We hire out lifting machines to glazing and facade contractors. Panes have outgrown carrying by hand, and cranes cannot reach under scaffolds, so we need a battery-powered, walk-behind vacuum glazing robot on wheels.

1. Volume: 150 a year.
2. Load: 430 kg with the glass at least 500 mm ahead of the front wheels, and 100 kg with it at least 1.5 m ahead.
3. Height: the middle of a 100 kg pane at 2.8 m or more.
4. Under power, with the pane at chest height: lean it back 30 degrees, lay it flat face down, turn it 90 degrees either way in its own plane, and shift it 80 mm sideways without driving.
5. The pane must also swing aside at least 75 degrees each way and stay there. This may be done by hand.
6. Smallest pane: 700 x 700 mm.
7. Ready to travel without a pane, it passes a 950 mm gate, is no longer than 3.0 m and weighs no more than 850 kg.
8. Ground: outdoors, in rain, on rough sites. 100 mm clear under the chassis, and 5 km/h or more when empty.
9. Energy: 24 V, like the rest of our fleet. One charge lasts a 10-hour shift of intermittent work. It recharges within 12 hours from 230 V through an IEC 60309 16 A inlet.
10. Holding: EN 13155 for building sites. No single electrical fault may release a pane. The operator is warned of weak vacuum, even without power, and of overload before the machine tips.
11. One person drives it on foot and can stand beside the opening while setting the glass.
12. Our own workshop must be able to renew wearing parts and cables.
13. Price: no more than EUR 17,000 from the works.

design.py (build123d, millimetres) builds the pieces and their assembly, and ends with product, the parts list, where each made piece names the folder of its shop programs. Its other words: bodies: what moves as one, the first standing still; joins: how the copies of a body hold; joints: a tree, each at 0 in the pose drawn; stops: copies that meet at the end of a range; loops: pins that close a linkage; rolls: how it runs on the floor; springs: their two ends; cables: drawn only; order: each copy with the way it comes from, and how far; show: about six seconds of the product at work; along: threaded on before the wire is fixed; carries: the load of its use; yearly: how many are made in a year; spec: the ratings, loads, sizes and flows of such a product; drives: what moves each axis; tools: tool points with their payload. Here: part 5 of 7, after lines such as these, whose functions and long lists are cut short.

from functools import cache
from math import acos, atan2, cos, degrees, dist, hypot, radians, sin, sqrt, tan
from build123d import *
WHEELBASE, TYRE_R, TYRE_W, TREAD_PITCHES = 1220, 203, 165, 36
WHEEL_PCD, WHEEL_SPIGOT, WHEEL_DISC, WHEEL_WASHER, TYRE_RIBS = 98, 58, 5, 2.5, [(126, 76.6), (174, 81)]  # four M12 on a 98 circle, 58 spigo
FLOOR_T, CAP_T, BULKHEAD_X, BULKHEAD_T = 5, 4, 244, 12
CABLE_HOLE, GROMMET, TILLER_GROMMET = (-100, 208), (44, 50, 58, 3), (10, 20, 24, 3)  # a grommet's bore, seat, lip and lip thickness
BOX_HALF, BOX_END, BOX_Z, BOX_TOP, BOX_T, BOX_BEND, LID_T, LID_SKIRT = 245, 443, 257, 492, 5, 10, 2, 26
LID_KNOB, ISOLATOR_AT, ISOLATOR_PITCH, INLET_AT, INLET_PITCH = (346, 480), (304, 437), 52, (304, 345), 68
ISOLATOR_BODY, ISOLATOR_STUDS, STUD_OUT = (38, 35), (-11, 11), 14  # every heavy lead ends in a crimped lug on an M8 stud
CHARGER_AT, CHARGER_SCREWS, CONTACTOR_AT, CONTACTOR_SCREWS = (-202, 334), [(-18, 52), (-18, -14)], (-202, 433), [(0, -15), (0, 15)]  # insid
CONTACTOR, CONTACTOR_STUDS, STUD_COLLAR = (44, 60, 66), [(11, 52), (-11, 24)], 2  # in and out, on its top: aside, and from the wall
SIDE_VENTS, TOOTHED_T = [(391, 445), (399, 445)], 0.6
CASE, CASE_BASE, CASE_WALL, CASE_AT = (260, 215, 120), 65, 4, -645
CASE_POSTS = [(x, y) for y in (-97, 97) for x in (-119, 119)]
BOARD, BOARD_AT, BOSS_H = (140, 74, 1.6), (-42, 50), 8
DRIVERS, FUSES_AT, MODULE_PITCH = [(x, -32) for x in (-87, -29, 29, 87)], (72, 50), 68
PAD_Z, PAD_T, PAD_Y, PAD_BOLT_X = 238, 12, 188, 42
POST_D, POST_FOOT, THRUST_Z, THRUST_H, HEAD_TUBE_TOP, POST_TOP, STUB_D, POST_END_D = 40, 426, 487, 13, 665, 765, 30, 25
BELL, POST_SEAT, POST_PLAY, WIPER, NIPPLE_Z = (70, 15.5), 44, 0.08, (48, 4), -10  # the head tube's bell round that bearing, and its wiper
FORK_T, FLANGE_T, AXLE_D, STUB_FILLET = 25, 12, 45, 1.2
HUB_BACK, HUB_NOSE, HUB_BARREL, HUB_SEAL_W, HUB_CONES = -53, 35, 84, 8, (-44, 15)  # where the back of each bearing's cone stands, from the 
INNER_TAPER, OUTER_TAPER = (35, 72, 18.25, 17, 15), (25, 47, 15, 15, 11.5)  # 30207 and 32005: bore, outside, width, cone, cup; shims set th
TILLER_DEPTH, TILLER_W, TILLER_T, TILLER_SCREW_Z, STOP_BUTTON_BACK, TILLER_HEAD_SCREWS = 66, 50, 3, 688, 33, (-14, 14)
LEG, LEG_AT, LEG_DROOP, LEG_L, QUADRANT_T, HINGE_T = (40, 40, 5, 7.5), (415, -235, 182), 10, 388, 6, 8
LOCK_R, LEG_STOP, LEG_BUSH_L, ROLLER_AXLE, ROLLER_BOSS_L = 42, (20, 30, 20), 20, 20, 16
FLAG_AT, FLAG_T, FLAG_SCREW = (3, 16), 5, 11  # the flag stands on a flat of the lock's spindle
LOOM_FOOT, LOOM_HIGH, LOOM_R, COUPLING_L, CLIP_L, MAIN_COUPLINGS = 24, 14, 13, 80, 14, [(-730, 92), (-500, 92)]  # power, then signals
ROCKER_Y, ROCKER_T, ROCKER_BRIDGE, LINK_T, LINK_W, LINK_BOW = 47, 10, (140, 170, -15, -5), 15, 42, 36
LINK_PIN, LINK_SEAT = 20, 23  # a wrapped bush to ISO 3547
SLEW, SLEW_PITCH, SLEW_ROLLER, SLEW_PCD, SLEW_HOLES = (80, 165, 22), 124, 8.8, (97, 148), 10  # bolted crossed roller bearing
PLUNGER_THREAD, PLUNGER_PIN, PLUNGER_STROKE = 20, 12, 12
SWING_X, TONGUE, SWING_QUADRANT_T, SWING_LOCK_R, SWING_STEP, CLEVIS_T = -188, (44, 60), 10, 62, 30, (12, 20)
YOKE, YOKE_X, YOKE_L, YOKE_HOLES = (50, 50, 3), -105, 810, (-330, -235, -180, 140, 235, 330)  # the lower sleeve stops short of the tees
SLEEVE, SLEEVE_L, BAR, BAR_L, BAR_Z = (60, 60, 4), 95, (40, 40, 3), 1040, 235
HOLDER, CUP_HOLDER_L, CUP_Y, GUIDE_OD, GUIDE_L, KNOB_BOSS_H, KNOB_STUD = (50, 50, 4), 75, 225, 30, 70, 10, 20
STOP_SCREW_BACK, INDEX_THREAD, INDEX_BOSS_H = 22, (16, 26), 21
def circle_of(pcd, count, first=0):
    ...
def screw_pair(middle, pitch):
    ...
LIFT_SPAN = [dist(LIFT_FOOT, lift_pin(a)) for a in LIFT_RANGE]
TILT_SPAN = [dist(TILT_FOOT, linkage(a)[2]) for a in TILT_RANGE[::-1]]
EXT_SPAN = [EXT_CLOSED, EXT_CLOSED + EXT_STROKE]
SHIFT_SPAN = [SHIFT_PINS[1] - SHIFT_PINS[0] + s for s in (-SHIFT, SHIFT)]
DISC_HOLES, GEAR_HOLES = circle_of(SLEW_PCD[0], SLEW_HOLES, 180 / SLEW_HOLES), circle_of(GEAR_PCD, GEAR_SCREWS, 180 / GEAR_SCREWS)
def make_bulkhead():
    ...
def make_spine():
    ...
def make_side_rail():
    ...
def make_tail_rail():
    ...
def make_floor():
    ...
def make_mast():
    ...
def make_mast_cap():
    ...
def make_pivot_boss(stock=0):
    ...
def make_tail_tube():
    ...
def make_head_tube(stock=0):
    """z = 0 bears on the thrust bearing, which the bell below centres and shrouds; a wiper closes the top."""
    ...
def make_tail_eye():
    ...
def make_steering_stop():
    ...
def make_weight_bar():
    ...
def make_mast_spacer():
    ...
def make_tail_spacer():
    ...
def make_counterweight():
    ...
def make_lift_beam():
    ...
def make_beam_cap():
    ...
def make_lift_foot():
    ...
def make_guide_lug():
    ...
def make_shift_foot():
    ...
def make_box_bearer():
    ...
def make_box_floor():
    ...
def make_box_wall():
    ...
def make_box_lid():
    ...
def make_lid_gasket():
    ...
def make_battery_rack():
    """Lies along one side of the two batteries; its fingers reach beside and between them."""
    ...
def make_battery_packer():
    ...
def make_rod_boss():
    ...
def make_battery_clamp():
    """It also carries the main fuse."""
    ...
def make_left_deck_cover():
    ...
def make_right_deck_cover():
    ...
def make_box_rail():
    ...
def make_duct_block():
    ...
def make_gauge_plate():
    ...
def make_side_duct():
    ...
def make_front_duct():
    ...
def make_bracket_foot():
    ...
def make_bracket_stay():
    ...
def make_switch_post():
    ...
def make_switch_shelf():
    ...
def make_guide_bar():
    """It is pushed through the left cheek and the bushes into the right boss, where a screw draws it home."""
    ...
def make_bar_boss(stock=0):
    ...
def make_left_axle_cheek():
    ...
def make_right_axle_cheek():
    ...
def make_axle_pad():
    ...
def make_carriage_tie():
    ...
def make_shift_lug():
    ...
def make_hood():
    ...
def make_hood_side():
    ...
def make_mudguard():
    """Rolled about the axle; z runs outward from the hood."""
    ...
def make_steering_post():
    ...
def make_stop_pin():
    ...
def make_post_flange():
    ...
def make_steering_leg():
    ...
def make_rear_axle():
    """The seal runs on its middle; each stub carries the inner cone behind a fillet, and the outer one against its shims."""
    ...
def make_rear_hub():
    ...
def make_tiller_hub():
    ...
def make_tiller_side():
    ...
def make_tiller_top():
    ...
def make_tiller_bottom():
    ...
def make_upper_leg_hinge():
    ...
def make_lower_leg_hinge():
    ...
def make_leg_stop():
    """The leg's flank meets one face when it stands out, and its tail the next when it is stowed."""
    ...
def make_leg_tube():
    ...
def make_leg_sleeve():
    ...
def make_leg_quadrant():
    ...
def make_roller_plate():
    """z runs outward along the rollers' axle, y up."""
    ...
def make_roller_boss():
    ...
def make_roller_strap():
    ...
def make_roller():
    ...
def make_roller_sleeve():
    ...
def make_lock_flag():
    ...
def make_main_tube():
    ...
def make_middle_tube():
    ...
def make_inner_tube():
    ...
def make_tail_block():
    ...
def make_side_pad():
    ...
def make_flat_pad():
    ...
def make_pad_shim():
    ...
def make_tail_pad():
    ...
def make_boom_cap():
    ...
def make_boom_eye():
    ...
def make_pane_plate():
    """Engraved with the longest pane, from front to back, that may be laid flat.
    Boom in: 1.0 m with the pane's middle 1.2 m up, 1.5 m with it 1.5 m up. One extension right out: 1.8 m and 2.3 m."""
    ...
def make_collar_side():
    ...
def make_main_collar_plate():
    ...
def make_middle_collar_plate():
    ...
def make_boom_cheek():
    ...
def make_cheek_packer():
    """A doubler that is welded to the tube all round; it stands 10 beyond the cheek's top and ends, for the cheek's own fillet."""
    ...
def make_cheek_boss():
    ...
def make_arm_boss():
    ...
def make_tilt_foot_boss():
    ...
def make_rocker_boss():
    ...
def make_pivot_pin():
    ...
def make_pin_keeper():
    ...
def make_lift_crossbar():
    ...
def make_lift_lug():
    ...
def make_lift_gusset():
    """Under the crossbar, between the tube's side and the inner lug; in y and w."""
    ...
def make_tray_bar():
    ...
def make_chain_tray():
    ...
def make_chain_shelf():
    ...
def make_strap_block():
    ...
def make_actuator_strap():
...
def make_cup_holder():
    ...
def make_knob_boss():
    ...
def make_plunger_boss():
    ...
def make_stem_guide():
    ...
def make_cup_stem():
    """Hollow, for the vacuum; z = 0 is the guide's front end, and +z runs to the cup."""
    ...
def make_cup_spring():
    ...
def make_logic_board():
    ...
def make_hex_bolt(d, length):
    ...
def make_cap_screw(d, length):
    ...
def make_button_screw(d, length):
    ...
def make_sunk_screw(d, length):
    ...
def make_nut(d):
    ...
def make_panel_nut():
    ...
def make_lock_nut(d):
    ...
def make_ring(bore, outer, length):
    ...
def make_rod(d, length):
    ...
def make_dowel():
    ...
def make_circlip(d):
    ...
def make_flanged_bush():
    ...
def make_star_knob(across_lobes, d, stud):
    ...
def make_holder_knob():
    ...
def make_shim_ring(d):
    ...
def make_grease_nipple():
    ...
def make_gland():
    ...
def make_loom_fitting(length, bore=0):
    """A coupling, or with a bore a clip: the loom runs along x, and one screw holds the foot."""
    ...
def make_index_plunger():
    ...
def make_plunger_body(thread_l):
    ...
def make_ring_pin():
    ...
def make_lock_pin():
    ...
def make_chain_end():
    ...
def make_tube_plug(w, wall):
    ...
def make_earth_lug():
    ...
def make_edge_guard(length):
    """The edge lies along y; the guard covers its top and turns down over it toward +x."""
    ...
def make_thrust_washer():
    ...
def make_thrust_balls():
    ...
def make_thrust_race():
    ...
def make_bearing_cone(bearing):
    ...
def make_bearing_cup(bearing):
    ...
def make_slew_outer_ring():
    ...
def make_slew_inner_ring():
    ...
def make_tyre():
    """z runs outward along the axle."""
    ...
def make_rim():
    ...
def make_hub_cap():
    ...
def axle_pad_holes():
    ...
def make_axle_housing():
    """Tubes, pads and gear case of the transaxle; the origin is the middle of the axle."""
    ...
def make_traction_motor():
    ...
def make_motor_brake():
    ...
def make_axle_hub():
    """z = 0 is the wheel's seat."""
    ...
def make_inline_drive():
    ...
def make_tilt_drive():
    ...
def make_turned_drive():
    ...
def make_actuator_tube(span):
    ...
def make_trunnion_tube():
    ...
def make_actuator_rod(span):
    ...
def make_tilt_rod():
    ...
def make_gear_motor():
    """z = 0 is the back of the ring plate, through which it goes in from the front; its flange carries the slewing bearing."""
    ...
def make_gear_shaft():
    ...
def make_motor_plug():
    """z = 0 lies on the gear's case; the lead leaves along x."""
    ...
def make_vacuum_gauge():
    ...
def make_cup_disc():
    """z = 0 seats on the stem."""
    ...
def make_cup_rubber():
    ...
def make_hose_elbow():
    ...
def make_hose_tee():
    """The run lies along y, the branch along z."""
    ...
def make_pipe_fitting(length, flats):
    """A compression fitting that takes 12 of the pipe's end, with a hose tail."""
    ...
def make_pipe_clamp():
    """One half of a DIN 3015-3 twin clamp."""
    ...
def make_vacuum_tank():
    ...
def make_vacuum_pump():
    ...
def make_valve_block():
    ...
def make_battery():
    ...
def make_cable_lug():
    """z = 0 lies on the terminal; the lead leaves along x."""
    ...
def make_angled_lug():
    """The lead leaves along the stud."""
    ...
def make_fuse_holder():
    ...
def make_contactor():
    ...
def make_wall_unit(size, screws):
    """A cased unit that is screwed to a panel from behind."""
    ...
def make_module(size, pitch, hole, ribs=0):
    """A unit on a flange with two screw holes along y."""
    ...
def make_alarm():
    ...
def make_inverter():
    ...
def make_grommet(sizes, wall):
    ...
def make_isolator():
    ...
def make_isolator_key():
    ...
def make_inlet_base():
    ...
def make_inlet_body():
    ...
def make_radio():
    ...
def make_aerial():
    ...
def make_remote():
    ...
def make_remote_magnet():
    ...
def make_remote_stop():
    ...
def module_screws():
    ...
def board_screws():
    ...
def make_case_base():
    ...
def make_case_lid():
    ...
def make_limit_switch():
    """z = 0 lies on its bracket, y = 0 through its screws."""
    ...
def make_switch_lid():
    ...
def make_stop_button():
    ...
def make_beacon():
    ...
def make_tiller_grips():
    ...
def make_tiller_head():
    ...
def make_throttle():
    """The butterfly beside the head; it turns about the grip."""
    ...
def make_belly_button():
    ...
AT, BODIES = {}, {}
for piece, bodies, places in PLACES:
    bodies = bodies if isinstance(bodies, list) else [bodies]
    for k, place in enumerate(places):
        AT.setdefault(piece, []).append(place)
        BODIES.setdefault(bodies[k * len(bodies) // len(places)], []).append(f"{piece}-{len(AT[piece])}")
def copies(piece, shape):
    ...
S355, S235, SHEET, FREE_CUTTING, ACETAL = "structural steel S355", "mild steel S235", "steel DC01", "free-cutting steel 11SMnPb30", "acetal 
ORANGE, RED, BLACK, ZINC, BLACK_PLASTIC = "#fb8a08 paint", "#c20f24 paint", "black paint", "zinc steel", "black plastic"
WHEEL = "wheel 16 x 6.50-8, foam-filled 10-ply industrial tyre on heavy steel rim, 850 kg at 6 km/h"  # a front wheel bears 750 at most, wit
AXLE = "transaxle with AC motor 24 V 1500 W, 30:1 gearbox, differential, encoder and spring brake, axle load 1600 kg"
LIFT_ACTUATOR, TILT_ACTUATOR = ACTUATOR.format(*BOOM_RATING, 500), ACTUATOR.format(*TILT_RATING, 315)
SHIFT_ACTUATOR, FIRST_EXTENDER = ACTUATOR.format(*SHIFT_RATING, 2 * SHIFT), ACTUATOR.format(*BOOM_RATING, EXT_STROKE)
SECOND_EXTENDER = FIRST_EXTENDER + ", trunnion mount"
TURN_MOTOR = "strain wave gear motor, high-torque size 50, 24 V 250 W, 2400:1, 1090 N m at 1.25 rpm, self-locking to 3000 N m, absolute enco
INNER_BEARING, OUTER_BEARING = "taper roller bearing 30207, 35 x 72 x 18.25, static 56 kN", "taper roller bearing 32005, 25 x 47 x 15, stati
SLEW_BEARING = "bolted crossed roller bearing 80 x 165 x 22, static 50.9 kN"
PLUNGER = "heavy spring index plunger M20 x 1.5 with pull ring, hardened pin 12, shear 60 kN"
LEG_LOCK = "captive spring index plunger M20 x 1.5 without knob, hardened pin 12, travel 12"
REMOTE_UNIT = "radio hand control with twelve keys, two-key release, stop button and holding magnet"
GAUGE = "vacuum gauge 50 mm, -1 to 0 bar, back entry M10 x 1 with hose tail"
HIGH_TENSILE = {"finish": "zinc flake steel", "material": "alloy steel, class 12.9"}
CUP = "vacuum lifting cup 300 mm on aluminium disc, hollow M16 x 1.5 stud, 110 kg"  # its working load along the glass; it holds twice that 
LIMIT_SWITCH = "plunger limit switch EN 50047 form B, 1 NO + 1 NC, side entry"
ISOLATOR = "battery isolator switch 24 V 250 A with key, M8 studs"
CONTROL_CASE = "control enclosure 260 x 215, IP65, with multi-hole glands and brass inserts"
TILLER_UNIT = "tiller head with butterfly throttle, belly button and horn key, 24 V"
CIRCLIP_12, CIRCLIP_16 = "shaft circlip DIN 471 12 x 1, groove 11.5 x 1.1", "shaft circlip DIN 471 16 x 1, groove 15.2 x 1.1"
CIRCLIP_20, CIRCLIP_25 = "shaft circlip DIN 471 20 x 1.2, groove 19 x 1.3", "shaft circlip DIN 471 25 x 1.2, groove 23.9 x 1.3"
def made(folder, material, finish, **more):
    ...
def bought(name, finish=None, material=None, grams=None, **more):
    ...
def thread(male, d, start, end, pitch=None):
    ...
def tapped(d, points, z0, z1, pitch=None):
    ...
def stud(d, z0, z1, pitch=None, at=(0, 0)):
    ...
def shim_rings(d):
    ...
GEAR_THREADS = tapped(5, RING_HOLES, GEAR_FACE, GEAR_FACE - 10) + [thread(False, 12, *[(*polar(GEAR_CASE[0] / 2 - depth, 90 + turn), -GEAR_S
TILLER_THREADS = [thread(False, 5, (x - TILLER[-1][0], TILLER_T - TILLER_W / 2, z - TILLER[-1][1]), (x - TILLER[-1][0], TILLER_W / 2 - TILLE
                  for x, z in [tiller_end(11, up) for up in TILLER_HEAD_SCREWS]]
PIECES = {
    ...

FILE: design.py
    "Contactor": bought("main contactor 24 V coil, 250 A, M8 studs, steel base", BLACK_PLASTIC, "steel", 480, threads=tapped(5, CONTACTOR_SCREWS, 0, 12)
                        + [thread(True, 8, *[(x, -CONTACTOR[1] / 2 - STUD_COLLAR - out, z) for out in (0, STUD_OUT)]) for x, z in CONTACTOR_STUDS]),
    "Contactor screw": bought("ISO7380 M5x16", ZINC),
    "Isolator": bought(ISOLATOR, BLACK_PLASTIC, "PA6", 150, threads=[t for x in ISOLATOR_STUDS for t in stud(8, -ISOLATOR_BODY[1], -ISOLATOR_BODY[1] - STUD_OUT, at=(x, 0))]),
    "Isolator key": bought(ISOLATOR, "red plastic", "PA6", 12),
    "Cable lug": bought("tubular crimp lug 25 mm2, M8", "tin", "copper, tinned", 15),
    "Angled lug": bought("tubular crimp lug 25 mm2, M8, angled 90 degrees", "tin", "copper, tinned", 17),
    "Terminal nut": bought("ISO4032 M8"),
    "Terminal bolt": bought("ISO4017 M8x12"),
    "Inlet base": bought("wall inlet IEC 60309, 230 V 16 A, 2P+E", "white plastic", "PA6", 70, threads=tapped(5, screw_pair((0, 0), INLET_PITCH), 0, 12)),
    "Inlet body": bought("wall inlet IEC 60309, 230 V 16 A, 2P+E", "#1670d0 plastic", "PA6", 110),
    "Panel screw": bought("ISO7380 M5x10", ZINC),
    "Inlet screw": bought("ISO7380 M5x16", ZINC),
    "Inlet gland": bought("cable gland with strain relief M20 x 1.5", "nickel", "brass", 28, threads=stud(20, 0, -BOX_T, 1.5)),
    "Lid gasket": made("lid_gasket", "foam", "black foam"),
    "Box lid": made("box_lid", SHEET, ORANGE),
    "Lid knob": bought("star knob 25, M5 x 10 stud", BLACK_PLASTIC, "PA6", 8, threads=stud(5, 0, -10)),
    "Case base": bought(CONTROL_CASE, "light grey plastic", "PC", 750, threads=tapped(4, CASE_POSTS, CASE_BASE, CASE_BASE - 16)
                        + tapped(3, board_screws(), CASE_WALL + BOSS_H, 2) + tapped(4, module_screws(), CASE_WALL + BOSS_H, 2)),
    "Case washer": bought("bonded sealing washer M5", ZINC, "steel with nitrile lip", 0.4),
    "Case screw": bought("ISO7380 M5x12", ZINC),
    "Logic board": made("logic_board", "FR4", "FR4"),
    "Board screw": bought("ISO4762 M3x8", ZINC),
    "Motor driver": bought("twin DC motor driver 24 V, 2 x 20 A, each channel with its own supply and current limit, Hall inputs and CAN", "anodised aluminium", "aluminium", 150),
    "Fuse block": bought("blade fuse block, 8 ways, with negative bus, 100 A", BLACK_PLASTIC, "PA6", 140),
    "Module screw": bought("ISO4762 M4x10", ZINC),
    "Case lid": bought("lid for control enclosure 260 x 215, with capped socket", "light grey plastic", "PC", 550),
    "Case lid screw": bought("ISO4762 M4x20", ZINC),
    "Side duct": made("side_duct", SHEET, BLACK),
    "Front duct": made("front_duct", SHEET, BLACK),
    "Duct screw": bought("ISO7380 M5x10", ZINC),
    "Vacuum gauge": bought(GAUGE, "stainless steel", "stainless steel", 115, threads=stud(10, 0, -14, 1)),
    "Gauge nut": bought("panel nut M10 x 1", "nickel", "brass", 5, threads=tapped(10, [(0, 0)], 0, 5, 1)),
    "Alarm": bought("vacuum and power-failure alarm 24 V with sounder and its own 9 V cell, armed by two built-in vacuum switches, IP65", BLACK_PLASTIC, "PC", 190),
    "Alarm screw": bought("ISO4762 M4x8", ZINC),
    "Bracket foot": made("bracket_foot", S355, ORANGE),
    "Switch shelf": made("switch_shelf", S355, ORANGE),
    "Switch post": made("switch_post", S355, ORANGE),
    "Bracket stay": made("bracket_stay", S355, ORANGE),
    "Bracket bolt": bought("ISO4762 M5x12", ZINC),
    "Overload switch": bought(LIMIT_SWITCH, "#27407c plastic", "PA6", 85),
    "Switch lid": bought(LIMIT_SWITCH, "grey plastic", "PA6", 7),
    "Switch screw": bought("ISO4762 M4x40", ZINC),
    "Guide bar": made("guide_bar", "alloy steel 42CrMo4", "chrome"),
    "Left axle cheek": made("left_axle_cheek", S355, ORANGE),
    "Right axle cheek": made("right_axle_cheek", S355, ORANGE),
    "Carriage tie": made("carriage_tie", S355, ORANGE),
    "Axle pad": made("axle_pad", S355, ORANGE),
    "Shift lug": made("shift_lug", S355, ORANGE),
    "Bar boss": made("bar_boss", S355, ORANGE),
    "Bar screw": bought("ISO10642 M12x35", ZINC),
    "Inverter": bought("AC traction inverter 24 V 250 A with brake output and CAN", BLACK, "aluminium", 1600),
    "Inverter screw": bought("ISO4762 M6x16", ZINC),
    "Axle housing": bought(AXLE, "grey paint", "steel", 19000, threads=tapped(12, axle_pad_holes(), PAD_Z - TYRE_R, PAD_Z - TYRE_R - 16)),
    "Traction motor": bought(AXLE, "aluminium", "steel", 15000),
    "Motor brake": bought(AXLE, BLACK, "steel", 2500),
    "Axle bolt": bought("ISO4017 M12x30"),
    "Hood": made("hood", S355, ORANGE),
    "Hood side": made("hood_side", S355, ORANGE),
    "Mudguard": made("mudguard", S355, ORANGE),
    "Hood screw": bought("ISO7380 M6x12", ZINC),
    "Axle hub": bought(AXLE, ZINC, "steel", 2200, threads=[t for at in circle_of(WHEEL_PCD, 4) for t in stud(12, 0, 20, 1.5, at)]),
    "Tyre": bought(WHEEL, "black rubber", "rubber", 12000),
    "Rim": bought(WHEEL, "silver paint", "steel", 2800),
    "Wheel washer": bought("ISO7089 M12", ZINC),
    "Wheel nut": bought("ISO4032 M12x1.5"),
    "Steering post": made("steering_post", S355, BLACK),
    "Post flange": made("post_flange", S355, BLACK),
    "Steering leg": made("steering_leg", S355, BLACK),
    "Rear axle": made("rear_axle", S355, BLACK),
    "Stop pin": made("stop_pin", S355, BLACK),
    "Thrust race": bought("thrust ball bearing 51108, 40 x 60 x 13", "ground steel", "bearing steel 100Cr6", 46),
    "Thrust balls": bought("thrust ball bearing 51108, 40 x 60 x 13", "ground steel", "bearing steel 100Cr6", 30),
    "Switch nut": bought("ISO4032 M10"),
    "Switch bolt": bought("ISO4017 M10x35"),
    "Inner cone": bought(INNER_BEARING, "ground steel", "bearing steel 100Cr6", 214),
    "Outer cone": bought(OUTER_BEARING, "ground steel", "bearing steel 100Cr6", 74),
    "Hub shim": shim_rings(25),
    "Axle washer": bought("large washer ISO 7093 M10 x 30", ZINC, "steel", 12),
    "Axle end bolt": bought("ISO4017 M10x20"),
    "Rear hub": made("rear_hub", S355, ZINC),
    "Inner cup": bought(INNER_BEARING, "ground steel", "bearing steel 100Cr6", 106),
    "Outer cup": bought(OUTER_BEARING, "ground steel", "bearing steel 100Cr6", 36),
    "Hub seal": bought("radial shaft seal DIN 3760 45 x 72 x 8", "black rubber", "rubber NBR", 32),
    "Hub cap": bought("drive-in hub dust cap for a 47 bore, skirt 47.3", ZINC, "steel", 50),
    "Wheel bolt": bought("ISO4762 M12x20", ZINC),
    "Tiller hub": made("tiller_hub", S355, ORANGE),
    "Tiller side": made("tiller_side", S355, ORANGE),
    "Tiller top": made("tiller_top", S355, ORANGE),
    "Tiller bottom": made("tiller_bottom", S355, ORANGE),
    "Tiller grommet": bought("rubber grommet for a 20 hole in 3 mm sheet, bore 10", "black rubber", "rubber EPDM", 3),
    "Tiller screw": bought("ISO4762 M10x50", ZINC),
    "Stop button": bought("emergency stop button 22 mm, 36 mm head, twist release, 2 NC", "red plastic", "PA6", 45, threads=stud(22, 0, -14, 1.5)),
    "Stop button nut": bought("panel nut M22 x 1.5", BLACK_PLASTIC, "PA6", 2, threads=tapped(22, [(0, 0)], 0, 6, 1.5)),
    "Tiller head": bought(TILLER_UNIT, "#5c6068 plastic", "PA6", 900, threads=TILLER_THREADS),
    "Tiller grips": bought(TILLER_UNIT, BLACK_PLASTIC, "PA6", 450),
    "Throttle": bought(TILLER_UNIT, "orange plastic", "PA6", 40),
    "Belly button": bought(TILLER_UNIT, "red plastic", "PA6", 60),
    "Tiller head screw": bought("ISO7380 M5x16", ZINC),
    "Leg tube": made("leg_tube", S355, ORANGE),
    "Leg sleeve": made("leg_sleeve", S355, ORANGE),
    "Leg quadrant": made("leg_quadrant", S355, ORANGE),
    "Roller plate": made("roller_plate", S355, ORANGE),
    "Roller boss": made("roller_boss", S355, ORANGE),
    "Roller strap": made("roller_strap", S355, ORANGE),
    "Leg bush": bought("wrapped composite bush 16 x 18 x 20", "tin-plated steel", "steel strip with bronze and PTFE lining", 8),
    "Roller sleeve": made("roller_sleeve", FREE_CUTTING, ZINC),
    "Roller bolt": bought("ISO4017 M12x90", "blackened steel"),
    "Roller": made("roller", ACETAL, "white plastic"),
    "Lock body": bought(LEG_LOCK, ZINC, "steel", 40, threads=stud(PLUNGER_THREAD, 0, -HINGE_T, 1.5)),
    "Lock pin": bought(LEG_LOCK, ZINC, "steel", 45, threads=[thread(False, 5, *[(x, 0, FLAG_AT[1] + FLAG_SCREW) for x in (FLAG_AT[0], -PLUNGER_PIN / 2)])]),
    "Lock flag": made("lock_flag", S355, ORANGE),
    "Flag screw": bought("ISO7380 M5x12", ZINC),
    "Main tube": made("main_tube", S355, ORANGE),
    "Boom cap": made("boom_cap", S355, ORANGE),
    "Boom eye": made("boom_eye", S355, ORANGE),
    "Collar side": made("collar_side", S355, ORANGE),
    "Main collar plate": made("main_collar_plate", S355, ORANGE),
    "Cheek packer": made("cheek_packer", S355, ORANGE),
    "Boom cheek": made("boom_cheek", S355, ORANGE),
    "Cheek boss": made("cheek_boss", S355, ORANGE),
    "Lift crossbar": made("lift_crossbar", S355, ORANGE),
    "Lift lug": made("lift_lug", S355, ORANGE),
    "Lift gusset": made("lift_gusset", S355, ORANGE),
    "Tray bar": made("tray_bar", S355, ORANGE),
    "Chain tray": made("chain_tray", S355, ORANGE),
    "Strap block": made("strap_block", S355, ORANGE),
    "Short standoff": made("short_standoff", S355, ORANGE),
    "Holder arm": made("holder_arm", S355, ORANGE),
    "Remote holder": made("remote_holder", S355, ORANGE),
    "Holder lip": made("holder_lip", S355, ORANGE),
    "Remote": bought(REMOTE_UNIT, BLACK_PLASTIC, "PA6", 395),
    "Remote magnet": bought(REMOTE_UNIT, "nickel", "neodymium magnet in a steel pot", 36),
    "Remote stop": bought(REMOTE_UNIT, "red plastic", "PA6", 15),
    "Pivot pin": made("pivot_pin", S355, ZINC),
    "Pin keeper": made("pin_keeper", S355, ZINC),
    "Keeper screw": bought("ISO7380 M8x14", ZINC),
    "Pane plate": made("pane_plate", "stainless steel 304", "stainless steel"),
    "Actuator strap": made("actuator_strap", S235, ZINC),
    "Strap screw": bought("ISO7380 M6x12", ZINC),
    "Side pad": made("side_pad", ACETAL, "black plastic"),
    "Flat pad": made("flat_pad", ACETAL, "black plastic"),
    "Pad shim": made("pad_shim", "stainless steel 304", "stainless steel"),
    "Flat pad screw": bought("ISO7380 M8x14", ZINC),
    "Main pad screw": bought("ISO7380 M8x12", ZINC),
    "Boom pipe": made("boom_pipe", "stainless steel 304", "stainless steel"),
    "Clamp base": bought("twin pipe clamp DIN 3015-3 for 10 mm, lower half", "aluminium", "aluminium", 22),
    "Clamp top": bought("twin pipe clamp DIN 3015-3 for 10 mm, upper half", "aluminium", "aluminium", 22),
    "Clamp bolt": bought("ISO4017 M6x30"),
    "Pipe fitting": bought("compression fitting 10 mm with hose tail", "nickel", "brass", 55),
    "Quick coupling": bought("quick coupling with 10 mm compression end and hose tail", "brass", "brass", 110),
    "Loom coupling": bought("power plug and socket M23, 6 poles of 28 A, IP67, with mounting foot", BLACK_PLASTIC, "PA6", 150),
    "Signal coupling": bought("signal plug and socket M23, 19 poles, IP67, with mounting foot", BLACK_PLASTIC, "PA6", 140),
    "Loom clip": bought("conduit clip for 20 mm", BLACK_PLASTIC, "PA6", 5),
    "Loom screw": bought("ISO7380 M5x8", ZINC),
    "Middle tube": made("middle_tube", S355, ORANGE),
    "Middle bracket": made("middle_bracket", S355, ORANGE),
    "Middle collar plate": made("middle_collar_plate", S355, ORANGE),
    "Arm boss": made("arm_boss", S355, ORANGE),
    "Tail pad": made("tail_pad", ACETAL, "black plastic"),
    "Pad washer": bought("ISO7089 M8", ZINC),
    "Bracket pad screw": bought("ISO7380 M8x20", ZINC),
    "Trunnion stud": made("trunnion_stud", "alloy steel 42CrMo4", ZINC),
    "Trunnion plate": made("trunnion_plate", S355, ORANGE),
    "Trunnion bolt": bought("ISO7380 M5x16", ZINC),
    "Inner tube": made("inner_tube", S355, ORANGE),
    "Tail block": made("tail_block", S355, ORANGE),
    "Nose wall": made("nose_wall", S355, ORANGE),
    "Nose packer": made("nose_packer", S355, ORANGE),
    "Nose arm": made("nose_arm", S355, ORANGE),
    "Tilt foot boss": made("tilt_foot_boss", S355, ORANGE),
    "Nose cheek": made("nose_cheek", S355, ORANGE),
    "Bearing block": made("bearing_block", S355, ORANGE),
    "Nose eye": made("nose_eye", S355, ORANGE),
    "Beacon shelf": made("beacon_shelf", S355, ORANGE),
    "Long standoff": made("long_standoff", S355, ORANGE),
    "Chain shelf": made("chain_shelf", S355, ORANGE),
    "Chain end": bought("end bracket of a drag chain 26 x 52", BLACK_PLASTIC, "PA6", 25),
    "Chain screw": bought("ISO7380 M5x10", ZINC),
    "Beacon": bought("signal tower 24 V 4 W with sounder, M12 stud", BLACK_PLASTIC, "PC", 260, threads=stud(12, 0, -20)),
    "Beacon nut": bought("ISO4032 M12"),
    "Trunnion bush": bought("flanged composite bush 25 x 28 x 21.5, flange 35", "tin-plated steel", "steel strip with bronze and PTFE lining", 24),
    "Bearing cap": made("bearing_cap", S355, ORANGE),
    "Cap dowel": bought("ISO2338 6x16"),
    "Cap bolt": bought("ISO4017 M8x40"),
    "Upper nose pipe": made("upper_nose_pipe", "stainless steel 304", "stainless steel"),
    "Lower nose pipe": made("lower_nose_pipe", "stainless steel 304", "stainless steel"),
    "Lift drive": bought(LIFT_ACTUATOR, BLACK, "aluminium", 3900),
    "Lift tube": bought(LIFT_ACTUATOR, "anodised aluminium", "aluminium", 2100),
    "Lift rod": bought(LIFT_ACTUATOR, "stainless steel", "stainless steel", 1900),
    "Shift drive": bought(SHIFT_ACTUATOR, BLACK, "aluminium", 3900),
    "Shift tube": bought(SHIFT_ACTUATOR, "anodised aluminium", "aluminium", 600),
    "Shift rod": bought(SHIFT_ACTUATOR, "stainless steel", "stainless steel", 600),
    "First extension drive": bought(FIRST_EXTENDER, BLACK, "aluminium", 3900),
    "First extension tube": bought(FIRST_EXTENDER, "anodised aluminium", "aluminium", 2300),
    "First extension rod": bought(FIRST_EXTENDER, "stainless steel", "stainless steel", 2200),
    "Second extension drive": bought(SECOND_EXTENDER, BLACK, "aluminium", 3900),
    "Second extension tube": bought(SECOND_EXTENDER, "anodised aluminium", "aluminium", 3000),
    "Second extension rod": bought(SECOND_EXTENDER, "stainless steel", "stainless steel", 2200),
    "Tilt drive": bought(TILT_ACTUATOR, BLACK, "aluminium", 4400),
    "Tilt tube": bought(TILT_ACTUATOR, "anodised aluminium", "aluminium", 1400),
    "Tilt rod": bought(TILT_ACTUATOR, "stainless steel", "stainless steel", 1500),
    "Rocker hub": made("rocker_hub", S355, ZINC),
    "Rocker": made("rocker", S355, ZINC),
    "Rocker bridge": made("rocker_bridge", S355, ZINC),
    "Rocker boss": made("rocker_boss", S355, ZINC),
    "Rocker bush": bought("wrapped composite bush 16 x 18 x 10", "tin-plated steel", "steel strip with bronze and PTFE lining", 4),
    "Tilt link": made("tilt_link", S355, ZINC),
    "Link bush": bought("wrapped composite bush 20 x 23 x 15", "tin-plated steel", "steel strip with bronze and PTFE lining", 11),
    "Ring plate": made("ring_plate", S355, ZINC),
    "Head side": made("head_side", S355, ZINC),
    "Head cover": made("head_cover", S355, ZINC),
    "Trunnion": made("trunnion", S355, ZINC),
    "Trunnion washer": bought("penny washer M8 x 40", ZINC, "steel", 19),
    "Trunnion screw": bought("ISO4017 M8x20"),
    "Gear motor": bought(TURN_MOTOR, ZINC, "steel", 12300, threads=GEAR_THREADS),
    "Gear motor screw": bought("ISO4762 M6x45", **HIGH_TENSILE),
    "Motor plug": bought("angled power plug M12 x 1, L-coded, 4 poles, 16 A", "#2f7a4a plastic", "TPU", 35, threads=stud(12, 0, -9, 1)),
    "Encoder plug": bought("angled signal plug M12 x 1, A-coded, 8 poles", BLACK_PLASTIC, "TPU", 30, threads=stud(12, 0, -9, 1)),
    "Slew outer ring": bought(SLEW_BEARING, "ground steel", "bearing steel 100Cr6", 1479),
    "Ring screw": bought("ISO4762 M5x25", **HIGH_TENSILE),
    "Gear shaft": bought(TURN_MOTOR, "bright steel", "steel", 1600),
    "Slew inner ring": bought(SLEW_BEARING, "ground steel", "bearing steel 100Cr6", 1121, threads=tapped(5, DISC_HOLES, SLEW[2], 0)),
    "Rotor disc": made("rotor_disc", S355, ZINC),
    "Swing tongue": made("swing_tongue", S355, ZINC),
    "Swing quadrant": made("swing_quadrant", S355, ZINC),
    "Swing bush": bought("flanged composite bush 25 x 28 x 21.5, flange 35", "tin-plated steel", "steel strip with bronze and PTFE lining", 24),
    "Disc screw": bought("ISO4762 M5x25", **HIGH_TENSILE),
    "Yoke spine": made("yoke_spine", S355, ZINC),
    "Lower clevis plate": made("lower_clevis_plate", S355, ZINC),
    "Upper clevis plate": made("upper_clevis_plate", S355, ZINC),
    "Plunger body": bought(PLUNGER, ZINC, "steel", 60, threads=stud(PLUNGER_THREAD, 0, -CLEVIS_T[1], 1.5)),
    "Ring pin": bought(PLUNGER, ZINC, "steel", 55),
    "Spine plug": bought("tube end plug 50 x 50 x 3", BLACK_PLASTIC, "polyethylene", 13),
    "Spine sleeve": made("spine_sleeve", S355, ZINC),
    "Crossbar": made("crossbar", S355, ZINC),
    "Knob boss": made("knob_boss", S355, ZINC),
    "Plunger boss": made("plunger_boss", S355, ZINC),
    "Star knob": bought("star knob 56, M10 x 20 stud", BLACK_PLASTIC, "PA6", 50, threads=stud(10, 0, -KNOB_STUD)),
    "Holder knob": bought("star knob 56, M10 x 20 stud with dog point 7 x 6", BLACK_PLASTIC, "PA6", 52, threads=stud(10, 0, -KNOB_STUD)),
    "Index plunger": bought("index plunger M16x1.5, pin 8, travel 8", BLACK_PLASTIC, "steel", 70, threads=stud(INDEX_THREAD[0], 0, -INDEX_THREAD[1], 1.5)),
    "Bar stop screw": bought("ISO7380 M6x50", ZINC),
    "Spine stop screw": bought("ISO7380 M6x60", ZINC),
    "Stop nut": bought("ISO7040 M6"),
    "Bar plug": bought("tube end plug 40 x 40 x 3", BLACK_PLASTIC, "polyethylene", 9),
    "Cup holder": made("cup_holder", S355, ZINC),
    "Stem guide": made("stem_guide", S355, ZINC),
    "Cup spring": made("cup_spring", "stainless steel 304", "stainless steel"),
    "Hose tee": bought("tee block with three tails for 10 mm hose", "nickel", "brass", 190),
    "Tee screw": bought("ISO4762 M3x35", ZINC),
    "Cup stem": made("cup_stem", FREE_CUTTING, ZINC),
    "Stem circlip": bought(CIRCLIP_20, "blackened steel", "spring steel", 1.3),
    "Hose elbow": bought("hose elbow G1/4 with crimped tail for 10 mm hose", "nickel", "brass", 55, threads=stud(13.16, 0, -9, 1.337)),
    "Cup disc": bought(CUP, "aluminium", "aluminium", 750, threads=stud(16, 0, -16, 1.5)),
    "Cup rubber": bought(CUP, "#4a5058 rubber", "rubber EPDM", 900),
    "Clevis pin": made("clevis_pin", "alloy steel 42CrMo4", "blackened steel"),
    "Clevis pin shim": shim_rings(12),
    "Clevis pin clip": bought(CIRCLIP_12, "blackened steel", "spring steel", 0.5),
    "Cheek pin": made("cheek_pin", "alloy steel 42CrMo4", "blackened steel"),
    "Cheek pin shim": shim_rings(12),
    "Cheek pin clip": bought(CIRCLIP_12, "blackened steel", "spring steel", 0.5),
    "Arm pin": made("arm_pin", "alloy steel 42CrMo4", ZINC),
    "Arm pin shim": shim_rings(12),
    "Arm pin clip": bought(CIRCLIP_12, "blackened steel", "spring steel", 0.5),
    "Tilt foot pin": made("tilt_foot_pin", "alloy steel 42CrMo4", ZINC),
    "Tilt foot pin shim": shim_rings(20),
    "Tilt foot pin clip": bought(CIRCLIP_20, "blackened steel", "spring steel", 1.3),
    "Tilt rod pin": made("tilt_rod_pin", "alloy steel 42CrMo4", ZINC),
    "Tilt rod pin shim": shim_rings(20),
    "Tilt rod pin clip": bought(CIRCLIP_20, "blackened steel", "spring steel", 1.3),
    "Link pin": made("link_pin", "alloy steel 42CrMo4", ZINC),
    "Link pin shim": shim_rings(20),
    "Link pin clip": bought(CIRCLIP_20, "blackened steel", "spring steel", 1.3),
    "Rocker pin": made("rocker_pin", "alloy steel 42CrMo4", ZINC),
    "Rocker pin shim": shim_rings(16),
    "Rocker pin clip": bought(CIRCLIP_16, "blackened steel", "spring steel", 0.9),
    "Leg pin": made("leg_pin", "alloy steel 42CrMo4", ZINC),
    "Leg pin shim": shim_rings(16),
    "Leg pin clip": bought(CIRCLIP_16, "blackened steel", "spring steel", 0.9),
    "Swing pin": made("swing_pin", "alloy steel 42CrMo4", ZINC),
    "Swing pin shim": shim_rings(25),
    "Swing pin clip": bought(CIRCLIP_25, "blackened steel", "spring steel", 1.9),
}


if __name__ == "__main__":
    assembly = Compound(children=[
        *copies("Spine", make_spine()),  # Spine
        *copies("Bulkhead", make_bulkhead()),  # Bulkhead
        *copies("Grommet", make_grommet(GROMMET, BULKHEAD_T)),  # Grommet
        *copies("Mast", make_mast()),  # Mast
        *copies("Side rail", make_side_rail()),  # Side rail
        *copies("Tail rail", make_tail_rail()),  # Tail rail
        *copies("Floor", make_floor()),  # Floor
        *copies("Mast cap", make_mast_cap()),  # Mast cap
        *copies("Pivot boss", make_pivot_boss()),  # Pivot boss
        *copies("Tail tube", make_tail_tube()),  # Tail tube
        *copies("Head tube", make_head_tube()),  # Head tube
        *copies("Tail eye", make_tail_eye()),  # Tail eye
        *copies("Steering stop", make_steering_stop()),  # Steering stop
        *copies("Weight bar", make_weight_bar()),  # Weight bar
        *copies("Mast spacer", make_mast_spacer()),  # Mast spacer
        *copies("Tail spacer", make_tail_spacer()),  # Tail spacer
        *copies("Lift beam", make_lift_beam()),  # Lift beam
        *copies("Beam cap", make_beam_cap()),  # Beam cap
        *copies("Lift foot", make_lift_foot()),  # Lift foot
        *copies("Guide lug", make_guide_lug()),  # Guide lug
        *copies("Shift foot", make_shift_foot()),  # Shift foot
        *copies("Box bearer", make_box_bearer()),  # Box bearer
        *copies("Box floor", make_box_floor()),  # Box floor
        *copies("Rod boss", make_rod_boss()),  # Rod boss
        *copies("Battery rack", make_battery_rack()),  # Battery rack
        *copies("Box wall", make_box_wall()),  # Box wall
        *copies("Upper leg hinge", make_upper_leg_hinge()),  # Upper leg hinge
        *copies("Lower leg hinge", make_lower_leg_hinge()),  # Lower leg hinge
        *copies("Leg stop", make_leg_stop()),  # Leg stop
        *copies("Box rail", make_box_rail()),  # Box rail
        *copies("Duct block", make_duct_block()),  # Duct block
        *copies("Gauge plate", make_gauge_plate()),  # Gauge plate
        *copies("Guide bush", make_ring(30, 34, 20)),  # Guide bush
        *copies("Post bush", make_ring(40, 44, 40)),  # Post bush
        *copies("Post wiper", make_ring(POST_D - 0.1, WIPER[0] + 0.1, WIPER[1])),  # Post wiper
        *copies("Grease nipple", make_grease_nipple()),  # Grease nipple
        *copies("Pivot bush", make_flanged_bush()),  # Pivot bush
        *copies("Thrust washer", make_thrust_washer()),  # Thrust washer
        *copies("Counterweight", make_counterweight()),  # Counterweight
        *copies("Weight washer", make_ring(10.5, 40, 2.5)),  # Weight washer
        *copies("Weight bolt", make_hex_bolt(10, 25)),  # Weight bolt
        *copies("Vacuum tank", make_vacuum_tank()),  # Vacuum tank
        *copies("Vacuum pump", make_vacuum_pump()),  # Vacuum pump
        *copies("Valve block", make_valve_block()),  # Valve block
        *copies("Foot screw", make_cap_screw(5, 10)),  # Foot screw
        *copies("Left deck cover", make_left_deck_cover()),  # Left deck cover
        *copies("Right deck cover", make_right_deck_cover()),  # Right deck cover
        *copies("Cover screw", make_button_screw(4, 8)),  # Cover screw
        *copies("Radio", make_radio()),  # Radio
        *copies("Aerial", make_aerial()),  # Aerial
        *copies("Radio screw", make_button_screw(4, 12)),  # Radio screw
        *copies("Radio nut", make_lock_nut(4)),  # Radio nut
        *copies("Cover guard", make_edge_guard(60)),  # Cover guard
        *copies("Way guard", make_edge_guard(88)),  # Way guard
        *copies("Earth washer", make_ring(5.3, 10, TOOTHED_T)),  # Earth washer
        *copies("Earth lug", make_earth_lug()),  # Earth lug
        *copies("Earth screw", make_cap_screw(5, 12)),  # Earth screw
        *copies("Battery packer", make_battery_packer()),  # Battery packer
        *copies("Battery", make_battery()),  # Battery
        *copies("Battery rod", make_rod(8, 210)),  # Battery rod
        *copies("Battery clamp", make_battery_clamp()),  # Battery clamp
        *copies("Battery nut", make_lock_nut(8)),  # Battery nut
        *copies("Charger", make_wall_unit((60, 130, 105), CHARGER_SCREWS)),  # Charger
        *copies("Charger screw", make_button_screw(5, 16)),  # Charger screw
        *copies("Fuse screw", make_button_screw(5, 8)),  # Fuse screw
        *copies("Main fuse", make_fuse_holder()),  # Main fuse
        *copies("Contactor", make_contactor()),  # Contactor
        *copies("Contactor screw", make_button_screw(5, 16)),  # Contactor screw
        *copies("Isolator", make_isolator()),  # Isolator
        *copies("Isolator key", make_isolator_key()),  # Isolator key
        *copies("Cable lug", make_cable_lug()),  # Cable lug
        *copies("Angled lug", make_angled_lug()),  # Angled lug
        *copies("Terminal nut", make_nut(8)),  # Terminal nut
        *copies("Terminal bolt", make_hex_bolt(8, 12)),  # Terminal bolt
        *copies("Inlet base", make_inlet_base()),  # Inlet base
        *copies("Inlet body", make_inlet_body()),  # Inlet body
        *copies("Panel screw", make_button_screw(5, 10)),  # Panel screw
        *copies("Inlet screw", make_button_screw(5, 16)),  # Inlet screw
        *copies("Inlet gland", make_gland()),  # Inlet gland
        *copies("Lid gasket", make_lid_gasket()),  # Lid gasket
        *copies("Box lid", make_box_lid()),  # Box lid
        *copies("Lid knob", make_star_knob(25, 5, 10)),  # Lid knob
        *copies("Case base", make_case_base()),  # Case base
        *copies("Case washer", make_ring(5.3, 10, 1)),  # Case washer
        *copies("Case screw", make_button_screw(5, 12)),  # Case screw
        *copies("Logic board", make_logic_board()),  # Logic board
        *copies("Board screw", make_cap_screw(3, 8)),  # Board screw
        *copies("Motor driver", make_module((52, 56, 32), MODULE_PITCH, 4.5, 5)),  # Motor driver
        *copies("Fuse block", make_module((70, 56, 30), MODULE_PITCH, 4.5)),  # Fuse block
        *copies("Module screw", make_cap_screw(4, 10)),  # Module screw
        *copies("Case lid", make_case_lid()),  # Case lid
        *copies("Case lid screw", make_cap_screw(4, 20)),  # Case lid screw
        *copies("Side duct", make_side_duct()),  # Side duct
        *copies("Front duct", make_front_duct()),  # Front duct
        *copies("Duct screw", make_button_screw(5, 10)),  # Duct screw
        *copies("Vacuum gauge", make_vacuum_gauge()),  # Vacuum gauge
        *copies("Gauge nut", make_panel_nut()),  # Gauge nut
        *copies("Alarm", make_alarm()),  # Alarm
        *copies("Alarm screw", make_cap_screw(4, 8)),  # Alarm screw
        *copies("Bracket foot", make_bracket_foot()),  # Bracket foot
        *copies("Switch shelf", make_switch_shelf()),  # Switch shelf
        *copies("Switch post", make_switch_post()),  # Switch post
        *copies("Bracket stay", make_bracket_stay()),  # Bracket stay
        *copies("Bracket bolt", make_cap_screw(5, 12)),  # Bracket bolt
        *copies("Overload switch", make_limit_switch()),  # Overload switch
        *copies("Switch lid", make_switch_lid()),  # Switch lid
        *copies("Switch screw", make_cap_screw(4, 40)),  # Switch screw
        *copies("Guide bar", make_guide_bar()),  # Guide bar
        *copies("Left axle cheek", make_left_axle_cheek()),  # Left axle cheek
        *copies("Right axle cheek", make_right_axle_cheek()),  # Right axle cheek
        *copies("Carriage tie", make_carriage_tie()),  # Carriage tie
        *copies("Axle pad", make_axle_pad()),  # Axle pad
        *copies("Shift lug", make_shift_lug()),  # Shift lug
        *copies("Bar boss", make_bar_boss()),  # Bar boss
        *copies("Bar screw", make_sunk_screw(12, 35)),  # Bar screw
        *copies("Inverter", make_inverter()),  # Inverter
        *copies("Inverter screw", make_cap_screw(6, 16)),  # Inverter screw
        *copies("Axle housing", make_axle_housing()),  # Axle housing
        *copies("Traction motor", make_traction_motor()),  # Traction motor
        *copies("Motor brake", make_motor_brake()),  # Motor brake
        *copies("Axle bolt", make_hex_bolt(12, 30)),  # Axle bolt
        *copies("Hood", make_hood()),  # Hood
        *copies("Hood side", make_hood_side()),  # Hood side
        *copies("Mudguard", make_mudguard()),  # Mudguard
        *copies("Hood screw", make_button_screw(6, 12)),  # Hood screw
        *copies("Axle hub", make_axle_hub()),  # Axle hub
        *copies("Tyre", make_tyre()),  # Tyre
        *copies("Rim", make_rim()),  # Rim
        *copies("Wheel washer", make_ring(13, 24, WHEEL_WASHER)),  # Wheel washer
        *copies("Wheel nut", make_nut(12)),  # Wheel nut
        *copies("Steering post", make_steering_post()),  # Steering post
        *copies("Post flange", make_post_flange()),  # Post flange
        *copies("Steering leg", make_steering_leg()),  # Steering leg
        *copies("Rear axle", make_rear_axle()),  # Rear axle
        *copies("Stop pin", make_stop_pin()),  # Stop pin
        *copies("Thrust race", make_thrust_race()),  # Thrust race
        *copies("Thrust balls", make_thrust_balls()),  # Thrust balls
        *copies("Switch nut", make_nut(10)),  # Switch nut
        *copies("Switch bolt", make_hex_bolt(10, 35)),  # Switch bolt
        *copies("Inner cone", make_bearing_cone(INNER_TAPER)),  # Inner cone
        *copies("Outer cone", make_bearing_cone(OUTER_TAPER)),  # Outer cone
        *copies("Hub shim", make_shim_ring(25)),  # Hub shim
        *copies("Axle washer", make_ring(10.5, 30, 2.5)),  # Axle washer
        *copies("Axle end bolt", make_hex_bolt(10, 20)),  # Axle end bolt
        *copies("Rear hub", make_rear_hub()),  # Rear hub
        *copies("Inner cup", make_bearing_cup(INNER_TAPER)),  # Inner cup
        *copies("Outer cup", make_bearing_cup(OUTER_TAPER)),  # Outer cup

        *copies("Hub seal", make_ring(AXLE_D - 0.02, INNER_TAPER[1] + 0.1, HUB_SEAL_W)),  # Hub seal
        *copies("Hub cap", make_hub_cap()),  # Hub cap
        *copies("Wheel bolt", make_cap_screw(12, 20)),  # Wheel bolt
        *copies("Tiller hub", make_tiller_hub()),  # Tiller hub
        *copies("Tiller side", make_tiller_side()),  # Tiller side
        *copies("Tiller top", make_tiller_top()),  # Tiller top
        *copies("Tiller bottom", make_tiller_bottom()),  # Tiller bottom
        *copies("Tiller grommet", make_grommet(TILLER_GROMMET, TILLER_T)),  # Tiller grommet
        *copies("Tiller screw", make_cap_screw(10, 50)),  # Tiller screw
        *copies("Stop button", make_stop_button()),  # Stop button
        *copies("Stop button nut", make_ring(22, 27, 6)),  # Stop button nut
        *copies("Tiller head", make_tiller_head()),  # Tiller head
        *copies("Tiller grips", make_tiller_grips()),  # Tiller grips
        *copies("Throttle", make_throttle()),  # Throttle
        *copies("Belly button", make_belly_button()),  # Belly button
        *copies("Tiller head screw", make_button_screw(5, 16)),  # Tiller head screw
        *copies("Leg tube", make_leg_tube()),  # Leg tube
        *copies("Leg sleeve", make_leg_sleeve()),  # Leg sleeve
        *copies("Leg quadrant", make_leg_quadrant()),  # Leg quadrant
        *copies("Roller plate", make_roller_plate()),  # Roller plate
        *copies("Roller boss", make_roller_boss()),  # Roller boss
        *copies("Roller strap", make_roller_strap()),  # Roller strap
        *copies("Leg bush", make_ring(16, 18, LEG_BUSH_L)),  # Leg bush
        *copies("Roller sleeve", make_roller_sleeve()),  # Roller sleeve
        *copies("Roller bolt", make_hex_bolt(12, 90)),  # Roller bolt
        *copies("Roller", make_roller()),  # Roller
        *copies("Lock body", make_plunger_body(HINGE_T)),  # Lock body
        *copies("Lock pin", make_lock_pin()),  # Lock pin
        *copies("Lock flag", make_lock_flag()),  # Lock flag
        *copies("Flag screw", make_button_screw(5, 12)),  # Flag screw
        *copies("Main tube", make_main_tube()),  # Main tube
        *copies("Boom cap", make_boom_cap()),  # Boom cap
        *copies("Boom eye", make_boom_eye()),  # Boom eye
        *copies("Collar side", make_collar_side()),  # Collar side
        *copies("Main collar plate", make_main_collar_plate()),  # Main collar plate
        *copies("Cheek packer", make_cheek_packer()),  # Cheek packer
        *copies("Boom cheek", make_boom_cheek()),  # Boom cheek
        *copies("Cheek boss", make_cheek_boss()),  # Cheek boss
        *copies("Lift crossbar", make_lift_crossbar()),  # Lift crossbar
        *copies("Lift lug", make_lift_lug()),  # Lift lug
        *copies("Lift gusset", make_lift_gusset()),  # Lift gusset
        *copies("Tray bar", make_tray_bar()),  # Tray bar
        *copies("Chain tray", make_chain_tray()),  # Chain tray
        *copies("Strap block", make_strap_block()),  # Strap block
        *copies("Short standoff", make_short_standoff()),  # Short standoff
        *copies("Holder arm", make_holder_arm()),  # Holder arm
        *copies("Remote holder", make_remote_holder()),  # Remote holder
        *copies("Holder lip", make_holder_lip()),  # Holder lip
        *copies("Remote", make_remote()),  # Remote
        *copies("Remote magnet", make_remote_magnet()),  # Remote magnet
        *copies("Remote stop", make_remote_stop()),  # Remote stop
        *copies("Pivot pin", make_pivot_pin()),  # Pivot pin
        *copies("Pin keeper", make_pin_keeper()),  # Pin keeper
        *copies("Keeper screw", make_button_screw(8, 14)),  # Keeper screw
        *copies("Pane plate", make_pane_plate()),  # Pane plate
        *copies("Actuator strap", make_actuator_strap()),  # Actuator strap
        *copies("Strap screw", make_button_screw(6, 12)),  # Strap screw
        *copies("Side pad", make_side_pad()),  # Side pad
        *copies("Flat pad", make_flat_pad()),  # Flat pad
        *copies("Pad shim", make_pad_shim()),  # Pad shim
        *copies("Flat pad screw", make_button_screw(8, 14)),  # Flat pad screw
        *copies("Main pad screw", make_button_screw(8, 12)),  # Main pad screw
        *copies("Boom pipe", make_boom_pipe()),  # Boom pipe
        *copies("Clamp base", make_pipe_clamp()),  # Clamp base
        *copies("Clamp top", make_pipe_clamp()),  # Clamp top
        *copies("Clamp bolt", make_hex_bolt(6, 30)),  # Clamp bolt
        *copies("Pipe fitting", make_pipe_fitting(44, 17)),  # Pipe fitting
        *copies("Quick coupling", make_pipe_fitting(84, 17)),  # Quick coupling
        *copies("Loom coupling", make_loom_fitting(COUPLING_L)),  # Loom coupling
        *copies("Signal coupling", make_loom_fitting(COUPLING_L)),  # Signal coupling
        *copies("Loom clip", make_loom_fitting(CLIP_L, 20.4)),  # Loom clip
        *copies("Loom screw", make_button_screw(5, 8)),  # Loom screw
        *copies("Middle tube", make_middle_tube()),  # Middle tube
        *copies("Middle bracket", make_middle_bracket()),  # Middle bracket
        *copies("Middle collar plate", make_middle_collar_plate()),  # Middle collar plate
        *copies("Arm boss", make_arm_boss()),  # Arm boss
        *copies("Tail pad", make_tail_pad()),  # Tail pad
        *copies("Pad washer", make_ring(8.4, 16, 1.6)),  # Pad washer
        *copies("Bracket pad screw", make_button_screw(8, 20)),  # Bracket pad screw
        *copies("Trunnion stud", make_trunnion_stud()),  # Trunnion stud
        *copies("Trunnion plate", make_trunnion_plate()),  # Trunnion plate
        *copies("Trunnion bolt", make_button_screw(5, 16)),  # Trunnion bolt
        *copies("Inner tube", make_inner_tube()),  # Inner tube
        *copies("Tail block", make_tail_block()),  # Tail block
        *copies("Nose wall", make_nose_wall()),  # Nose wall
        *copies("Nose packer", make_nose_packer()),  # Nose packer
        *copies("Nose arm", make_nose_arm()),  # Nose arm
        *copies("Tilt foot boss", make_tilt_foot_boss()),  # Tilt foot boss
        *copies("Nose cheek", make_nose_cheek()),  # Nose cheek
        *copies("Bearing block", make_bearing_block()),  # Bearing block
        *copies("Nose eye", make_nose_eye()),  # Nose eye
        *copies("Beacon shelf", make_beacon_shelf()),  # Beacon shelf
        *copies("Long standoff", make_long_standoff()),  # Long standoff
        *copies("Chain shelf", make_chain_shelf()),  # Chain shelf
        *copies("Chain end", make_chain_end()),  # Chain end
        *copies("Chain screw", make_button_screw(5, 10)),  # Chain screw
        *copies("Beacon", make_beacon()),  # Beacon
        *copies("Beacon nut", make_nut(12)),  # Beacon nut
        *copies("Trunnion bush", make_flanged_bush()),  # Trunnion bush
        *copies("Bearing cap", make_bearing_cap()),  # Bearing cap
        *copies("Cap dowel", make_dowel()),  # Cap dowel
        *copies("Cap bolt", make_hex_bolt(8, 40)),  # Cap bolt
        *copies("Upper nose pipe", make_upper_nose_pipe()),  # Upper nose pipe
        *copies("Lower nose pipe", make_lower_nose_pipe()),  # Lower nose pipe
        *copies("Lift drive", make_turned_drive()),  # Lift drive
        *copies("Lift tube", make_actuator_tube(LIFT_SPAN)),  # Lift tube
        *copies("Lift rod", make_actuator_rod(LIFT_SPAN)),  # Lift rod
        *copies("Shift drive", make_turned_drive()),  # Shift drive
        *copies("Shift tube", make_actuator_tube(SHIFT_SPAN)),  # Shift tube
        *copies("Shift rod", make_actuator_rod(SHIFT_SPAN)),  # Shift rod
        *copies("First extension drive", make_inline_drive()),  # First extension drive
        *copies("First extension tube", make_actuator_tube(EXT_SPAN)),  # First extension tube
        *copies("First extension rod", make_actuator_rod(EXT_SPAN)),  # First extension rod
        *copies("Second extension drive", make_inline_drive()),  # Second extension drive
        *copies("Second extension tube", make_trunnion_tube()),  # Second extension tube
        *copies("Second extension rod", make_actuator_rod(EXT_SPAN)),  # Second extension rod
        *copies("Tilt drive", make_tilt_drive()),  # Tilt drive
        *copies("Tilt tube", make_actuator_tube(TILT_SPAN)),  # Tilt tube
        *copies("Tilt rod", make_tilt_rod()),  # Tilt rod
        *copies("Rocker hub", make_rocker_hub()),  # Rocker hub
        *copies("Rocker", make_rocker()),  # Rocker
        *copies("Rocker bridge", make_rocker_bridge()),  # Rocker bridge
        *copies("Rocker boss", make_rocker_boss()),  # Rocker boss
        *copies("Rocker bush", make_ring(16, 18, 10)),  # Rocker bush
        *copies("Tilt link", make_tilt_link()),  # Tilt link
        *copies("Link bush", make_ring(LINK_PIN, LINK_SEAT, LINK_T)),  # Link bush
        *copies("Ring plate", make_ring_plate()),  # Ring plate
        *copies("Head side", make_head_side()),  # Head side
        *copies("Head cover", make_head_cover()),  # Head cover
        *copies("Trunnion", make_trunnion()),  # Trunnion
        *copies("Trunnion washer", make_ring(8.4, 40, 2)),  # Trunnion washer
        *copies("Trunnion screw", make_hex_bolt(8, 20)),  # Trunnion screw
        *copies("Gear motor", make_gear_motor()),  # Gear motor
        *copies("Gear motor screw", make_cap_screw(6, 45)),  # Gear motor screw
        *copies("Motor plug", make_motor_plug()),  # Motor plug
        *copies("Encoder plug", make_motor_plug()),  # Encoder plug
        *copies("Slew outer ring", make_slew_outer_ring()),  # Slew outer ring
        *copies("Ring screw", make_cap_screw(5, 25)),  # Ring screw
        *copies("Gear shaft", make_gear_shaft()),  # Gear shaft
        *copies("Slew inner ring", make_slew_inner_ring()),  # Slew inner ring
        *copies("Rotor disc", make_rotor_disc()),  # Rotor disc
        *copies("Swing tongue", make_swing_tongue()),  # Swing tongue
        *copies("Swing quadrant", make_swing_quadrant()),  # Swing quadrant
        *copies("Swing bush", make_flanged_bush()),  # Swing bush
        *copies("Disc screw", make_cap_screw(5, 25)),  # Disc screw
        *copies("Yoke spine", make_yoke_spine()),  # Yoke spine
        *copies("Lower clevis plate", make_lower_clevis_plate()),  # Lower clevis plate
        *copies("Upper clevis plate", make_upper_clevis_plate()),  # Upper clevis plate
        *copies("Plunger body", make_plunger_body(CLEVIS_T[1])),  # Plunger body
        *copies("Ring pin", make_ring_pin()),  # Ring pin
        *copies("Spine plug", make_tube_plug(YOKE[0], YOKE[2])),  # Spine plug
        *copies("Spine sleeve", make_spine_sleeve()),  # Spine sleeve
        *copies("Crossbar", make_crossbar()),  # Crossbar
        *copies("Knob boss", make_knob_boss()),  # Knob boss
        *copies("Plunger boss", make_plunger_boss()),  # Plunger boss
        *copies("Star knob", make_star_knob(56, 10, KNOB_STUD)),  # Star knob
        *copies("Holder knob", make_holder_knob()),  # Holder knob
        *copies("Index plunger", make_index_plunger()),  # Index plunger
        *copies("Bar stop screw", make_button_screw(6, 50)),  # Bar stop screw
        *copies("Spine stop screw", make_button_screw(6, 60)),  # Spine stop screw
        *copies("Stop nut", make_lock_nut(6)),  # Stop nut
        *copies("Bar plug", make_tube_plug(BAR[0], BAR[2])),  # Bar plug
        *copies("Cup holder", make_cup_holder()),  # Cup holder
        *copies("Stem guide", make_stem_guide()),  # Stem guide
        *copies("Cup spring", make_cup_spring()),  # Cup spring
        *copies("Hose tee", make_hose_tee()),  # Hose tee
        *copies("Tee screw", make_cap_screw(3, 35)),  # Tee screw
        *copies("Cup stem", make_cup_stem()),  # Cup stem
        *copies("Stem circlip", make_circlip(20)),  # Stem circlip
        *copies("Hose elbow", make_hose_elbow()),  # Hose elbow
        *copies("Cup disc", make_cup_disc()),  # Cup disc
        *copies("Cup rubber", make_cup_rubber()),  # Cup rubber
        *copies("Clevis pin", make_pin("Clevis pin")),  # Clevis pin
        *copies("Clevis pin shim", make_shim_ring(12)),  # Clevis pin shim
        *copies("Clevis pin clip", make_circlip(12)),  # Clevis pin clip
        *copies("Cheek pin", make_pin("Cheek pin")),  # Cheek pin
        *copies("Cheek pin shim", make_shim_ring(12)),  # Cheek pin shim
        *copies("Cheek pin clip", make_circlip(12)),  # Cheek pin clip
        *copies("Arm pin", make_pin("Arm pin")),  # Arm pin
        *copies("Arm pin shim", make_shim_ring(12)),  # Arm pin shim
        *copies("Arm pin clip", make_circlip(12)),  # Arm pin clip
        *copies("Tilt foot pin", make_pin("Tilt foot pin")),  # Tilt foot pin
        *copies("Tilt foot pin shim", make_shim_ring(20)),  # Tilt foot pin shim
        *copies("Tilt foot pin clip", make_circlip(20)),  # Tilt foot pin clip
        *copies("Tilt rod pin", make_pin("Tilt rod pin")),  # Tilt rod pin
        *copies("Tilt rod pin shim", make_shim_ring(20)),  # Tilt rod pin shim
        *copies("Tilt rod pin clip", make_circlip(20)),  # Tilt rod pin clip
        *copies("Link pin", make_pin("Link pin")),  # Link pin
        *copies("Link pin shim", make_shim_ring(20)),  # Link pin shim
        *copies("Link pin clip", make_circlip(20)),  # Link pin clip
        *copies("Rocker pin", make_pin("Rocker pin")),  # Rocker pin
        *copies("Rocker pin shim", make_shim_ring(16)),  # Rocker pin shim
        *copies("Rocker pin clip", make_circlip(16)),  # Rocker pin clip
        *copies("Leg pin", make_pin("Leg pin")),  # Leg pin
        *copies("Leg pin shim", make_shim_ring(16)),  # Leg pin shim
        *copies("Leg pin clip", make_circlip(16)),  # Leg pin clip
        *copies("Swing pin", make_pin("Swing pin")),  # Swing pin
        *copies("Swing pin shim", make_shim_ring(25)),  # Swing pin shim
        *copies("Swing pin clip", make_circlip(25)),  # Swing pin clip
    ])


# ================================================================ joins
def names(piece):
    """All copies of a piece, or those that follow a hyphen: "Arm boss-1,2"."""
    name, _, which = piece.partition("-")
    return [f"{name}-{k}" for k in (which.split(",") if which else range(1, len(AT[name]) + 1))]


def place_of(copy):
    name, _, k = copy.partition("-")
    return AT[name][int(k) - 1]


def paired(*pieces):
    """Matches the copies of several pieces, left with left and right with right."""
    lists = [names(piece) for piece in pieces]
    count = max(map(len, lists))
    return [[row[k * len(row) // count] for row in lists] for k in range(count)]


def joined(how, table):
    return [[*pair, how] for piece, others in table.items() for other in others for pair in paired(piece, other)]
